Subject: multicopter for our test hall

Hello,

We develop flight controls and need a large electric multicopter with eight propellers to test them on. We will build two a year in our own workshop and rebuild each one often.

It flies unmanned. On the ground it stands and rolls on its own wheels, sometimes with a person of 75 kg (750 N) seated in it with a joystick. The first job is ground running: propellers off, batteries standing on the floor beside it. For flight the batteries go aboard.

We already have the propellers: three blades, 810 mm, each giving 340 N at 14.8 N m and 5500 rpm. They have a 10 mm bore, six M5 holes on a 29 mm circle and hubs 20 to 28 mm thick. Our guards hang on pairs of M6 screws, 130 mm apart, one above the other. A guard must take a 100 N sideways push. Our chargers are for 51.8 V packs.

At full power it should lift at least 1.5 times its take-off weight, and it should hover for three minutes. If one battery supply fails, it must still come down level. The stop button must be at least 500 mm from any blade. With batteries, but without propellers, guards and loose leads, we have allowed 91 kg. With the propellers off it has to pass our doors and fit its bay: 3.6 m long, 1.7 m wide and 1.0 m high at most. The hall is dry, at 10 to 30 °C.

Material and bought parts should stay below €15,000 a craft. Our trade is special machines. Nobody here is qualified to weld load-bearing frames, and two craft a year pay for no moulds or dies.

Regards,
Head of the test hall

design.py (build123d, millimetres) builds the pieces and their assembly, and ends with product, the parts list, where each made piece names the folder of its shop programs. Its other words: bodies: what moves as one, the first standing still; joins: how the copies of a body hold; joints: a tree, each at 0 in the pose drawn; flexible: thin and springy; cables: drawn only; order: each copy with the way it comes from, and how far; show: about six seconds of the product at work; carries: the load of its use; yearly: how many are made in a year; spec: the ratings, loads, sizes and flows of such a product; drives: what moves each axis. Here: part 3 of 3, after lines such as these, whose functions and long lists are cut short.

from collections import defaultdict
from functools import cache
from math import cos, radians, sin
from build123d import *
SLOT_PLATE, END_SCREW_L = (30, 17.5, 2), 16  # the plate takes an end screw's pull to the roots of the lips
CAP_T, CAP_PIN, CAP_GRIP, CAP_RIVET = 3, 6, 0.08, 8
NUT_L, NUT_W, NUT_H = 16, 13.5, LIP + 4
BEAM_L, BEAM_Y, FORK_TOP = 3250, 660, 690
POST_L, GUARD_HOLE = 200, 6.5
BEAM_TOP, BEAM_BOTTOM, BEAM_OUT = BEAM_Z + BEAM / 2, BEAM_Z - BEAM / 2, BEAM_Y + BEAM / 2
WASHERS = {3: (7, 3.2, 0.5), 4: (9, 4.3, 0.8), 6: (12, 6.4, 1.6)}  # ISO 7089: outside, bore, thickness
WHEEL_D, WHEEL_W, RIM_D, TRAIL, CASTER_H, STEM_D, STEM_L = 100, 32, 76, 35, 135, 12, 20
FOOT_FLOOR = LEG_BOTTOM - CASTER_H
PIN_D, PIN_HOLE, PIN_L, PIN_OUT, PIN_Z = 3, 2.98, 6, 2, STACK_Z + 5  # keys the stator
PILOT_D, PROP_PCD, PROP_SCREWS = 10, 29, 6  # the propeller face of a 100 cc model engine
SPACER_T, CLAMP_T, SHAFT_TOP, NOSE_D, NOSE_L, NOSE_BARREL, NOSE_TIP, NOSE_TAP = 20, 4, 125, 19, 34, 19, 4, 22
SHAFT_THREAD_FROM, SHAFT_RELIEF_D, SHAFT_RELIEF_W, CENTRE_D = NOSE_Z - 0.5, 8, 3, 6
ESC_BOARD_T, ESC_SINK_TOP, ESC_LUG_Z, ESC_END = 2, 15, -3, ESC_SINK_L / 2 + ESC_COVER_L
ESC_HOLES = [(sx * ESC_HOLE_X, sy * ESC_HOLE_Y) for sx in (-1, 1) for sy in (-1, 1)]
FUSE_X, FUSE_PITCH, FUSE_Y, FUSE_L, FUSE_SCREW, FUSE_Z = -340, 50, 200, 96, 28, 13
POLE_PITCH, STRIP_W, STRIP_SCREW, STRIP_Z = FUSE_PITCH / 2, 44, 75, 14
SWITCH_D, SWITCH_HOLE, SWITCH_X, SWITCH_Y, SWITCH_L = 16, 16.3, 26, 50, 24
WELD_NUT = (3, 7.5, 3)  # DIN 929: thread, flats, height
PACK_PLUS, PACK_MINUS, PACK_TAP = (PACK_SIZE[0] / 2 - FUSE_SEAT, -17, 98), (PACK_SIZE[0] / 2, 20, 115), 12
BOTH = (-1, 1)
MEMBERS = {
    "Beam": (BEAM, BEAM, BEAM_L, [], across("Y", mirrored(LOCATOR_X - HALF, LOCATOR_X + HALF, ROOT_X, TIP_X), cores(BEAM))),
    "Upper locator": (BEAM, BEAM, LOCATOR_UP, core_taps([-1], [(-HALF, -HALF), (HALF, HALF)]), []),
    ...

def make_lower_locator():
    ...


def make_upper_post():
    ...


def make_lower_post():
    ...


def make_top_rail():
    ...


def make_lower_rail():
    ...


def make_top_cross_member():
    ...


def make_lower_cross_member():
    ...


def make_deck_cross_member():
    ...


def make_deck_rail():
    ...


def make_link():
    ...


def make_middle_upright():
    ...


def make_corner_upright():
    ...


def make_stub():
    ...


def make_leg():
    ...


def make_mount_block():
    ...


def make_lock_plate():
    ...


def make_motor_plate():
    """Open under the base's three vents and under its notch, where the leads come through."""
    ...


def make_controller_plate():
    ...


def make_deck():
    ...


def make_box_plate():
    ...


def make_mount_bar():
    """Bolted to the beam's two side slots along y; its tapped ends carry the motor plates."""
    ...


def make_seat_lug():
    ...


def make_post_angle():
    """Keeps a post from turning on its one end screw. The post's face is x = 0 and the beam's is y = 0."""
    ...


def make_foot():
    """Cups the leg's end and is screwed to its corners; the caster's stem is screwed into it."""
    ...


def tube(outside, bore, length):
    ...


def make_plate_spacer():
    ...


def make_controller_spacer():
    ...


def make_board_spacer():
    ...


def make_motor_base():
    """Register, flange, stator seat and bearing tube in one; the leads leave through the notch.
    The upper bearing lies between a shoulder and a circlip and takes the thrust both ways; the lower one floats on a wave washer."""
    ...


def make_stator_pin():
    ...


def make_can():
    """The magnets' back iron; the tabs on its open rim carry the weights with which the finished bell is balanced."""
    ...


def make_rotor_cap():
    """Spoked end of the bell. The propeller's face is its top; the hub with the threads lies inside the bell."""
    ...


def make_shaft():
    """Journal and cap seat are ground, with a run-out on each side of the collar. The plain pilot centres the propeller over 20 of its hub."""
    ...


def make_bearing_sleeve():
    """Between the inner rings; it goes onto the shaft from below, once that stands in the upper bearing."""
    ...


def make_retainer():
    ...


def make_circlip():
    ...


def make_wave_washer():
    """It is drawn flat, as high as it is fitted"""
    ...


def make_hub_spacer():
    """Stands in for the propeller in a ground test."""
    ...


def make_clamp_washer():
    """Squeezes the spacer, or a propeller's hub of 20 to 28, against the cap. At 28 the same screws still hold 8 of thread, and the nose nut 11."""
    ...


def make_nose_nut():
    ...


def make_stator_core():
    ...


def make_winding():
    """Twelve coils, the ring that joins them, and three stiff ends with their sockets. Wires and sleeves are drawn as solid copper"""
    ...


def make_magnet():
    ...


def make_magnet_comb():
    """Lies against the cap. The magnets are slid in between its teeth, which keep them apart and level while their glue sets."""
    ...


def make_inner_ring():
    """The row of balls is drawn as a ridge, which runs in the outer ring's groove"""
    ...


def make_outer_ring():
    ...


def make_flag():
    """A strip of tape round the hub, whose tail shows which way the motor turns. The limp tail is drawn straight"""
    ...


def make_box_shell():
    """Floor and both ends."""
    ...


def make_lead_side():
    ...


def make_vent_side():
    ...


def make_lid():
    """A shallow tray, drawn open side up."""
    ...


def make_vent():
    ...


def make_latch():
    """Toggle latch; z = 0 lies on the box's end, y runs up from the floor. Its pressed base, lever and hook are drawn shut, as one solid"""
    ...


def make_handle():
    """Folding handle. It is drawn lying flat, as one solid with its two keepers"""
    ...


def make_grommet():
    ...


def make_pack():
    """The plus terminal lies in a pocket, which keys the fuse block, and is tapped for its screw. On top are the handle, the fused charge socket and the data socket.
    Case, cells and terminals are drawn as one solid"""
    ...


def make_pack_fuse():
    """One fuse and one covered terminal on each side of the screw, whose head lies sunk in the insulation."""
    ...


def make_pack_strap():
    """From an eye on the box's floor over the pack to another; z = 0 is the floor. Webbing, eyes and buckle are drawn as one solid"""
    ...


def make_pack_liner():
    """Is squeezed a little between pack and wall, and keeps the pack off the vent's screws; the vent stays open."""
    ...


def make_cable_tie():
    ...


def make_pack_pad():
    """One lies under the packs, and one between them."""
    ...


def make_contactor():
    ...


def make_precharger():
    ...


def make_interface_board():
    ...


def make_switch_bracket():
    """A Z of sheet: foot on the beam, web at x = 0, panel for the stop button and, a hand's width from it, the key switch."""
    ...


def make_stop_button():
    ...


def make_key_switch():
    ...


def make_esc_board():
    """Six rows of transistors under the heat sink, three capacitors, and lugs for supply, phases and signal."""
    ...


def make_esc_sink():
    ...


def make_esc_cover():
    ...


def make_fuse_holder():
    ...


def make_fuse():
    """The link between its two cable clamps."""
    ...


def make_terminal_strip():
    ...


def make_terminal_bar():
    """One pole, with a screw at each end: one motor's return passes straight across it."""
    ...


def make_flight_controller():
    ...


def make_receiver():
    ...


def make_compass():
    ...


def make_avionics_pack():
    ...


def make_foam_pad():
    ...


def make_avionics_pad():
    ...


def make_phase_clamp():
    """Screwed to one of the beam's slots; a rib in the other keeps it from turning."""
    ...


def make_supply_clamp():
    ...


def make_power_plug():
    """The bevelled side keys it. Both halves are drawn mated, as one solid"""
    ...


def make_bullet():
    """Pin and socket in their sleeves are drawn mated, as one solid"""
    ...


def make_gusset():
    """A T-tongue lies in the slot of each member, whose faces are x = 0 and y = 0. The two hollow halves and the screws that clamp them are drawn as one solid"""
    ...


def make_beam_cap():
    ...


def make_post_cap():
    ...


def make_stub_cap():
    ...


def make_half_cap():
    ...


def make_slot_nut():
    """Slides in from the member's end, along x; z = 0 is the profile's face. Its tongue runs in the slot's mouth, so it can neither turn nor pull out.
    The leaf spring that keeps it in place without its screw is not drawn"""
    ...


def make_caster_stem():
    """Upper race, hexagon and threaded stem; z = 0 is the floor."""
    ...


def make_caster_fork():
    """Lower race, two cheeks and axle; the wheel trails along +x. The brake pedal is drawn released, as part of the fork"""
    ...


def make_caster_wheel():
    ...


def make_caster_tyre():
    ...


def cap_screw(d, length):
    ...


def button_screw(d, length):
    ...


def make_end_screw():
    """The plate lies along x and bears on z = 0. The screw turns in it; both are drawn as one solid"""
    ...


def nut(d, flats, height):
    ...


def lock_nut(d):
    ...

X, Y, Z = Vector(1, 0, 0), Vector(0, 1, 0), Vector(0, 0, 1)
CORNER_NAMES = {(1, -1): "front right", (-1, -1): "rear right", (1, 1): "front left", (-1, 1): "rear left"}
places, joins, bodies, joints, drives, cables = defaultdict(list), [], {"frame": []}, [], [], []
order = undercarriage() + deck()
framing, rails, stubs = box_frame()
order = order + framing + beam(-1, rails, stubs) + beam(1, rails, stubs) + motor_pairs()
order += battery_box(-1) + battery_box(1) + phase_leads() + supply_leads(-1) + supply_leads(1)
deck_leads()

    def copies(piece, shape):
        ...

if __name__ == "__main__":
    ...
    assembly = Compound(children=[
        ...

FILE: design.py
        *copies("Lower locator", make_lower_locator()),  # Lower locator
        *copies("Upper post", make_upper_post()),  # Upper post
        *copies("Lower post", make_lower_post()),  # Lower post
        *copies("Top rail", make_top_rail()),  # Top rail
        *copies("Lower rail", make_lower_rail()),  # Lower rail
        *copies("Top cross member", make_top_cross_member()),  # Top cross member
        *copies("Lower cross member", make_lower_cross_member()),  # Lower cross member
        *copies("Deck cross member", make_deck_cross_member()),  # Deck cross member
        *copies("Deck rail", make_deck_rail()),  # Deck rail
        *copies("Link", make_link()),  # Link
        *copies("Middle upright", make_middle_upright()),  # Middle upright
        *copies("Corner upright", make_corner_upright()),  # Corner upright
        *copies("Stub", make_stub()),  # Stub
        *copies("Leg", make_leg()),  # Leg
        *copies("Mount block", make_mount_block()),  # Mount block
        *copies("Lock plate", make_lock_plate()),  # Lock plate
        *copies("Motor plate", make_motor_plate()),  # Motor plate
        *copies("Mount bar", make_mount_bar()),  # Mount bar
        *copies("Seat lug", make_seat_lug()),  # Seat lug
        *copies("Post angle", make_post_angle()),  # Post angle
        *copies("Foot", make_foot()),  # Foot
        *copies("Plate spacer", make_plate_spacer()),  # Plate spacer
        *copies("Controller spacer", make_controller_spacer()),  # Controller spacer
        *copies("Board spacer", make_board_spacer()),  # Board spacer
        *copies("Controller plate", make_controller_plate()),  # Controller plate
        *copies("Deck", make_deck()),  # Deck
        *copies("Box plate", make_box_plate()),  # Box plate
        *copies("Motor base", make_motor_base()),  # Motor base
        *copies("Can", make_can()),  # Can
        *copies("Rotor cap", make_rotor_cap()),  # Rotor cap
        *copies("Shaft", make_shaft()),  # Shaft
        *copies("Bearing sleeve", make_bearing_sleeve()),  # Bearing sleeve
        *copies("Retainer", make_retainer()),  # Retainer
        *copies("Magnet comb", make_magnet_comb()),  # Magnet comb
        *copies("Hub spacer", make_hub_spacer()),  # Hub spacer
        *copies("Clamp washer", make_clamp_washer()),  # Clamp washer
        *copies("Nose nut", make_nose_nut()),  # Nose nut
        *copies("Box shell", make_box_shell()),  # Box shell
        *copies("Lead side", make_lead_side()),  # Lead side
        *copies("Vent side", make_vent_side()),  # Vent side
        *copies("Lid", make_lid()),  # Lid
        *copies("Vent", make_vent()),  # Vent
        *copies("Pack liner", make_pack_liner()),  # Pack liner
        *copies("Switch bracket", make_switch_bracket()),  # Switch bracket
        *copies("Interface board", make_interface_board()),  # Interface board
        *copies("Stator core", make_stator_core()),  # Stator core
        *copies("Winding", make_winding()),  # Winding
        *copies("Magnet", make_magnet()),  # Magnet
        *copies("Inner ring", make_inner_ring()),  # Inner ring
        *copies("Outer ring", make_outer_ring()),  # Outer ring
        *copies("Circlip", make_circlip()),  # Circlip
        *copies("Wave washer", make_wave_washer()),  # Wave washer
        *copies("Stator pin", make_stator_pin()),  # Stator pin
        *copies("Flag", make_flag()),  # Flag
        *copies("Gusset", make_gusset()),  # Gusset
        *copies("Beam cap", make_beam_cap()),  # Beam cap
        *copies("Post cap", make_post_cap()),  # Post cap
        *copies("Stub cap", make_stub_cap()),  # Stub cap
        *copies("Half cap", make_half_cap()),  # Half cap
        *copies("Slot nut", make_slot_nut()),  # Slot nut
        *copies("Caster stem", make_caster_stem()),  # Caster stem
        *copies("Caster fork", make_caster_fork()),  # Caster fork
        *copies("Caster wheel", make_caster_wheel()),  # Caster wheel
        *copies("Caster tyre", make_caster_tyre()),  # Caster tyre
        *copies("Controller board", make_esc_board()),  # Controller board
        *copies("Controller heat sink", make_esc_sink()),  # Controller heat sink
        *copies("Controller cover", make_esc_cover()),  # Controller cover
        *copies("Fuse holder", make_fuse_holder()),  # Fuse holder
        *copies("Fuse", make_fuse()),  # Fuse
        *copies("Terminal strip", make_terminal_strip()),  # Terminal strip
        *copies("Terminal bar", make_terminal_bar()),  # Terminal bar
        *copies("Flight controller", make_flight_controller()),  # Flight controller
        *copies("Receiver", make_receiver()),  # Receiver
        *copies("Compass", make_compass()),  # Compass
        *copies("Avionics pack", make_avionics_pack()),  # Avionics pack
        *copies("Foam pad", make_foam_pad()),  # Foam pad
        *copies("Avionics pad", make_avionics_pad()),  # Avionics pad
        *copies("Stop button", make_stop_button()),  # Stop button
        *copies("Key switch", make_key_switch()),  # Key switch
        *copies("Switch nut", nut(SWITCH_D, 19, 3)),  # Switch nut
        *copies("Pack", make_pack()),  # Pack
        *copies("Pack fuse", make_pack_fuse()),  # Pack fuse
        *copies("Pack strap", make_pack_strap()),  # Pack strap
        *copies("Pack pad", make_pack_pad()),  # Pack pad
        *copies("Contactor", make_contactor()),  # Contactor
        *copies("Precharger", make_precharger()),  # Precharger
        *copies("Latch", make_latch()),  # Latch
        *copies("Handle", make_handle()),  # Handle
        *copies("Grommet", make_grommet()),  # Grommet
        *copies("Cable tie", make_cable_tie()),  # Cable tie
        *copies("Phase clamp", make_phase_clamp()),  # Phase clamp
        *copies("Supply clamp", make_supply_clamp()),  # Supply clamp
        *copies("Power plug", make_power_plug()),  # Power plug
        *copies("Green bullet", make_bullet()),  # Green bullet
        *copies("Yellow bullet", make_bullet()),  # Yellow bullet
        *copies("Blue bullet", make_bullet()),  # Blue bullet
        *copies("End screw", make_end_screw()),  # End screw
        *copies("Screw M4x12", cap_screw(4, 12)),  # Screw M4x12
        *copies("Screw M3x20", cap_screw(3, 20)),  # Screw M3x20
        *copies("Screw M6x14", cap_screw(6, 14)),  # Screw M6x14
        *copies("Screw M3x45", cap_screw(3, 45)),  # Screw M3x45
        *copies("Screw M6x35", cap_screw(6, 35)),  # Screw M6x35
        *copies("Screw M6x12", cap_screw(6, 12)),  # Screw M6x12
        *copies("Screw M6x20", cap_screw(6, 20)),  # Screw M6x20
        *copies("Screw M6x16", cap_screw(6, 16)),  # Screw M6x16
        *copies("Screw M5x12", cap_screw(5, 12)),  # Screw M5x12
        *copies("Screw M5x40", cap_screw(5, 40)),  # Screw M5x40
        *copies("Button screw M3x8", button_screw(3, 8)),  # Button screw M3x8
        *copies("Button screw M5x12", button_screw(5, 12)),  # Button screw M5x12
        *copies("Button screw M5x16", button_screw(5, 16)),  # Button screw M5x16
        *copies("Button screw M6x10", button_screw(6, 10)),  # Button screw M6x10
        *copies("Button screw M8x20", button_screw(8, 20)),  # Button screw M8x20
        *copies("Nut M3", lock_nut(3)),  # Nut M3
        *copies("Nut M5", lock_nut(5)),  # Nut M5
        *copies("Weld nut", nut(*WELD_NUT)),  # Weld nut
        *copies("Washer M3", tube(*WASHERS[3])),  # Washer M3
        *copies("Washer M4", tube(*WASHERS[4])),  # Washer M4
        *copies("Washer M6", tube(*WASHERS[6])),  # Washer M6
    ])


def made(name, material, finish, threads=()):
    return {name: {"folder": name.lower().replace(" ", "_"), "material": material, "finish": finish, **({"threads": list(threads)} if threads else {})}}


def bought(names, sold_as, finish=None, material=None, grams=None, threads=None):
    words = {"bought": sold_as, "finish": finish, "material": material, "grams": grams, "threads": threads}
    return {names: {word: value for word, value in words.items() if value}}


def thread(d, pitch, start, end, male=False):
    return {"male": male, "d": d, "pitch": pitch, "from": list(start), "to": list(end)}


def member_threads(name):
    length, taps = MEMBERS[name][2:4]
    return [thread(d, {8: 1.25, 6: 1}[d], (x, y, end * length / 2), (x, y, end * (length / 2 - depth))) for x, y, end, d, depth in taps]


ALU, BRIGHT, DARK, BLUE = "aluminium 6061-T6", "aluminium", "black anodised", "#1f5fd6 paint"
CASTER = "swivel caster 100 x 32 mm with brake, M12 x 20 stem, 125 kg"
STATOR = "wound outrunner stator 88 x 37, 12 slots, 51.8 V 190 A"
ESC = "sensorless speed controller, opto, 6 to 14S, 220 A, 300 A peak"
FUSE = "fuse holder with brass inserts and fuse 150 A 80 V"
STRIP = "terminal strip, 8 separate poles, 200 A a pole"

product = {
    "name": "Coaxial octocopter on a T-slot frame",
    "yearly": 2,
    "pieces": {
        **{name: entry for piece in MEMBERS for name, entry in made(piece, "aluminium 6063-T6", BRIGHT, member_threads(piece)).items()},
        **made("Lock plate", ALU, BRIGHT),
        **made("Motor plate", ALU, BRIGHT),
        **made("Mount bar", ALU, BRIGHT),
        **made("Seat lug", ALU, BRIGHT),
        **made("Post angle", "aluminium 6063-T6", BRIGHT),
        **made("Foot", ALU, BRIGHT, [thread(STEM_D, 1.75, (0, 0, 0), (0, 0, FOOT_FLOOR))]),
        **made("Plate spacer", ALU, BRIGHT),
        **made("Controller spacer", ALU, BRIGHT),
        **made("Board spacer", ALU, BRIGHT),
        **made("Controller plate", "PC", "clear"),
        **made("Deck", "PC", "clear"),
        **made("Box plate", "PC", "clear"),
        **made("Motor base", ALU, DARK),
        **made("Can", "mild steel S235", "nickel"),
        **made("Rotor cap", ALU, DARK),
        **made("Shaft", "alloy steel 42CrMo4", "steel", [thread(PILOT_D, 1.5, (0, 0, SHAFT_TOP), (0, 0, SHAFT_THREAD_FROM), male=True)]),
        **made("Bearing sleeve", ALU, BRIGHT),
        **made("Retainer", "alloy steel 42CrMo4", "blackened steel"),
        **made("Magnet comb", "PA12", "black plastic"),
        **made("Hub spacer", ALU, DARK),
        **made("Clamp washer", ALU, DARK),
        **made("Nose nut", ALU, DARK, [thread(PILOT_D, 1.5, (0, 0, 0), (0, 0, NOSE_TAP))]),
        **made("Box shell", "steel DC01", BLUE),
        **made("Lead side", "steel DC01", BLUE),
        **made("Vent side", "steel DC01", BLUE),
        **made("Lid", "steel DC01", BLUE),
        **made("Vent", "acetal (POM)", "black plastic"),
        **made("Pack liner", "foam", "black foam"),
        **made("Switch bracket", "aluminium 5052-H32", BRIGHT),
        **made("Interface board", "FR4", "green"),
        **bought("Stator core", STATOR, "#4d5a50 paint", "steel", 890),
        **bought("Winding", STATOR, "copper", "copper", 365),
        **bought("Magnet", "NdFeB arc magnet N45SH 37 x 15.5 x 2.3", "nickel", "steel", 9.7),
        **bought("Inner ring", "BEARING 6001 ZZ C3"),
        **bought("Outer ring", "BEARING 6001 ZZ C3"),
        "Circlip": {"bought": "DIN 472 circlip for a 28 bore", "finish": "blackened steel", "material": "spring steel", "grams": 2, "flexible": True},
        **bought("Wave washer", "bearing preload wave washer for a 28 bore, 3 high, 60 N at 1", "blackened steel", "spring steel", 0.5),
        **bought("Stator pin", f"ISO2338 {PIN_D}x{PIN_L}"),
        **bought("Flag", "paper masking tape 16 mm", "white", "card", 1),
        **bought("Gusset", "die-cast corner gusset 95 x 95 for slot 8, with its screws", BRIGHT, "aluminium", 150),
        **bought("Beam cap", "profile end cap 60 x 60", "black plastic", "PA6", 12),
        **bought("Post cap", "profile end cap 40 x 60", "black plastic", "PA6", 8),
        **bought("Stub cap", "profile end cap 40 x 40", "black plastic", "PA6", 6),
        **bought("Half cap", "profile end cap 40 x 20", "black plastic", "PA6", 3),
        **bought("Slot nut", "T-slot nut M6 for slot 8, with tongue and leaf spring", "zinc steel", "steel", 6.5, [thread(6, 1, (0, 0, -0.2), (0, 0, -NUT_H))]),
        **bought("Caster stem", CASTER, "zinc steel", "steel", 150, [thread(STEM_D, 1.75, (0, 0, CASTER_H + STEM_L), (0, 0, CASTER_H), male=True)]),
        **bought("Caster fork", CASTER, "zinc steel", "steel", 380),
        **bought("Caster wheel", CASTER, "grey plastic", "PA6", 80),
        **bought("Caster tyre", CASTER, "dark grey rubber", "rubber", 120),
        **bought("Controller board", ESC, "green", "FR4", 190),
        **bought("Controller heat sink", ESC, DARK, "aluminium", 150, [thread(3, 0.5, (x, y, ESC_BOARD_T), (x, y, ESC_BOARD_T + 11)) for x, y in ESC_HOLES]),
        **bought("Controller cover", ESC, "black plastic", "ABS", 20),
        **bought("Fuse holder", FUSE, "clear", "PC", 40, [thread(4, 0.7, (0, s * FUSE_SCREW, 0), (0, s * FUSE_SCREW, 8)) for s in BOTH]),
        **bought("Fuse", FUSE, "brass", "brass", 45),
        **bought("Terminal strip", STRIP, "#d8cfb4 plastic", "PA6", 150, [thread(4, 0.7, (s * STRIP_SCREW, 0, 0), (s * STRIP_SCREW, 0, 8)) for s in BOTH]),
        **bought("Terminal bar", STRIP, "brass", "brass", 33),
        **bought("Flight controller", "flight controller 5 V 2 W with two supply inputs, two CAN ports, gyros, accelerometers and barometer", "black plastic", "ABS", 40),
        **bought("Receiver", "radio receiver 2.4 GHz 5 V 0.5 W with telemetry", "black plastic", "ABS", 17),
        **bought("Compass", "remote compass 5 V 0.1 W", "black plastic", "ABS", 12),
        **bought("Avionics pack", "lithium polymer pack 3S 11.1 V 1.3 Ah 10C with protection board and thermistor", "dark grey plastic", "PVC", 110),

        **bought("Foam pad", "self-adhesive foam mounting pad 28 x 50 x 3", "black foam", "foam", 1),
        **bought("Avionics pad", "self-adhesive hook-and-loop pad 30 x 62", "black foam", "foam", 2),
        **bought("Stop button", "emergency stop button 16 mm, latching, two normally closed poles, 24 V 5 A", "red plastic", "PA6", 20, [thread(SWITCH_D, 1, (0, 0, 0), (0, 0, -SWITCH_L), male=True)]),
        **bought("Key switch", "key switch 16 mm, two poles, off, on and start with spring return, 24 V 5 A", "chrome", "zinc", 30, [thread(SWITCH_D, 1, (0, 0, 0), (0, 0, -SWITCH_L), male=True)]),
        **bought("Switch nut", "panel nut M16 x 1", "nickel", "brass", 3, [thread(SWITCH_D, 1, (0, 0, 0), (0, 0, 3))]),
        **bought("Pack", "hard-cased lithium polymer pack 14S 51.8 V 12 Ah 35C with protection board, thermistor, balancing charge socket and isolated CAN port", "dark grey plastic", "PVC", 3600,
                 [thread(8, 1.25, PACK_PLUS, Vector(PACK_PLUS) - X * PACK_TAP)]),
        **bought("Pack fuse", "bolt-on twin battery terminal fuse 2 x 150 A 70 V with insulating bush and covers", "red plastic", "PA6", 60),
        **bought("Pack strap", "webbing strap 16 mm with cam buckle and bolt-on eyes, 1 kN", "black fabric", "fabric", 30),
        **bought("Pack pad", "self-adhesive foam pad 180 x 122 x 3, plain on top", "black foam", "foam", 7),
        **bought("Contactor", "sealed DC contactor 500 A, 900 A for a minute, coil 9 to 36 V: 3.8 A for 0.13 s, then 1.7 W", "black plastic", "PA6", 430),
        **bought("Precharger", "precharge unit to 80 V, 12 V supply: relay, 10 ohm resistor, and a 5 A coil output that comes on below 5 V across the contactor", "black plastic", "ABS", 50),
        **bought("Latch", "toggle latch for steel boxes", BLUE, "steel", 90),
        **bought("Weld nut", "hexagon weld nut M3", BLUE, "steel", 1, [thread(3, 0.5, (0, 0, 0), (0, 0, WELD_NUT[2]))]),
        **bought("Handle", "weld-on folding handle 170 mm", BLUE, "steel", 50),
        **bought("Grommet", "rubber grommet 26 x 20", "black rubber", "rubber", 4),
        **bought("Cable tie", "cable tie 4 mm, behind the grommet as a knot on the leads", "black plastic", "PA6", 1),
        **bought("Phase clamp", "screw-on flat cable clamp 48 mm, heat-stabilised", "light grey plastic", "PA6", 8),
        **bought("Supply clamp", "self-adhesive flat cable clamp 20 mm", "#8fd66a plastic", "PA6", 2),
        **bought("Power plug", "keyed two-pole power plug pair 200 A", "#f2b705 plastic", "PA6", 32),
        **bought("Green bullet", "bullet plug pair 8 mm 200 A, green sleeves", "#19a974 plastic", "brass", 11),
        **bought("Yellow bullet", "bullet plug pair 8 mm 200 A, yellow sleeves", "#f2c230 plastic", "brass", 11),
        **bought("Blue bullet", "bullet plug pair 8 mm 200 A, blue sleeves", "#2f9be0 plastic", "brass", 11),
        **bought("End screw", "profile fastener for slot 8: button screw M8 with captive clamp plate", "zinc steel", "steel", 17, [thread(8, 1.25, (0, 0, 0), (0, 0, SLOT_PLATE[2] - END_SCREW_L), male=True)]),
        **{name: {"bought": name.replace("Screw", "ISO4762"), "finish": "zinc steel"} for name in places if name.startswith("Screw")},
        **{name: {"bought": name.replace("Button screw", "ISO7380"), "finish": "zinc steel"} for name in places if name.startswith("Button screw")},
        **{name: {"bought": name.replace("Nut", "ISO10511")} for name in places if name.startswith("Nut")},
        **{name: {"bought": name.replace("Washer", "ISO7089")} for name in places if name.startswith("Washer")},
    },
    "bodies": bodies,
    "joins": joins,
    "joints": joints,
    "drives": drives,
    # Upper bus (right box) and lower bus (left box), 51.8 V, 448 A rated and 744 A peak for 30 s each. Each feeds one motor of every pair, so the loss of one leaves the craft level.
    #   Plus: each of the box's two 14S 12 Ah packs feeds two opposite corners, each through a 150 A fuse on the pack's own terminal, a plug, the deck's 150 A fuse and a second plug.
    #   Minus: each speed controller (220 A, 300 A peak) returns through its own pole of the strip to the box's contactor, and through two leads to each pack.
    #   All power leads are 16 mm2 thin-wall silicone, good for 200 C: 17 W a metre at rated current.
    # Each motor, 112 A rated and 186 A peak: three phase leads from its own controller, through bullet plugs. No brakes and no encoders.
    # Each bus has its own control rail, 11.1 V, 0.5 A and 4 A for 0.13 s: a 3S pack, an interface board, one pole of the stop button and one of the key switch.
    #   The key's start position pulls in the board's relay, which then holds itself and feeds the precharger; this charges the controllers and closes the contactor.
    #   The stop button, the key or a deliberate cut by radio drops the relays, and they stay off until the key starts them again.
    #   A lost radio link or a silent autopilot drops nothing: without its link the autopilot lands the craft under power.
    # Each pack reports volts, current and temperature to the autopilot, by the CAN data lead and the board; the autopilot warns by radio at 35% and lands at 25%.
    #   In flight the packs' boards only warn. The packs are charged in place, lid off and contactor open, each at its own socket.
    # Two 5 V rails, 0.6 A, one from each board's converter: either runs the autopilot, with receiver and compass; each runs the opto inputs of its four controllers (three-core leads).
    "cables": cables,
    "order": order,
    "show": [
        {"move": {f"{corner} upper": sx * sy * 360 for (sx, sy), corner in CORNER_NAMES.items()}, "seconds": 1.5},
        {"move": {f"{corner} lower": -sx * sy * 360 for (sx, sy), corner in CORNER_NAMES.items()}, "seconds": 1},
        {"move": {f"{corner} {level}": sz * sx * sy * 2160 for (sx, sy), corner in CORNER_NAMES.items() for sz, level in ((1, "upper"), (-1, "lower"))}, "seconds": 3.5, "steady": True},
    ],
    # A sitter, while it stands on its casters; it is flown unmanned.
    "carries": [{"on": ["Lower rail-1", "Lower rail-2"], "newtons": 750}],
    # Leads and their lugs are drawn as lines that end on their terminals, and add nothing to the mass
    # Take-off: 105 kg as drawn, 14 of leads and 12 of propellers and guards weigh 1285 N. A three-blade 810 mm propeller gives 340 N at peak torque, and a pair 1.6 times that:
    #   2176 N in all, 1.7 times the weight. It hovers at 8.7 N m, under the rating, for about four minutes, and one bus alone (1360 N) lets it down level from the autopilot's ceiling of 10 m.
    # The loads are both propellers of one arm at peak torque.
    "spec": {"grams": 91000, "size": [BEAM_L + 2 * CAP_T, None, BEAM_TOP + POST_L + CAP_T], "volts": 51.8,
             "loads": [{"on": cap, "newtons": 340, "way": [0, 0, 1]} for cap in ("Rotor cap-1", "Rotor cap-2")]},
}
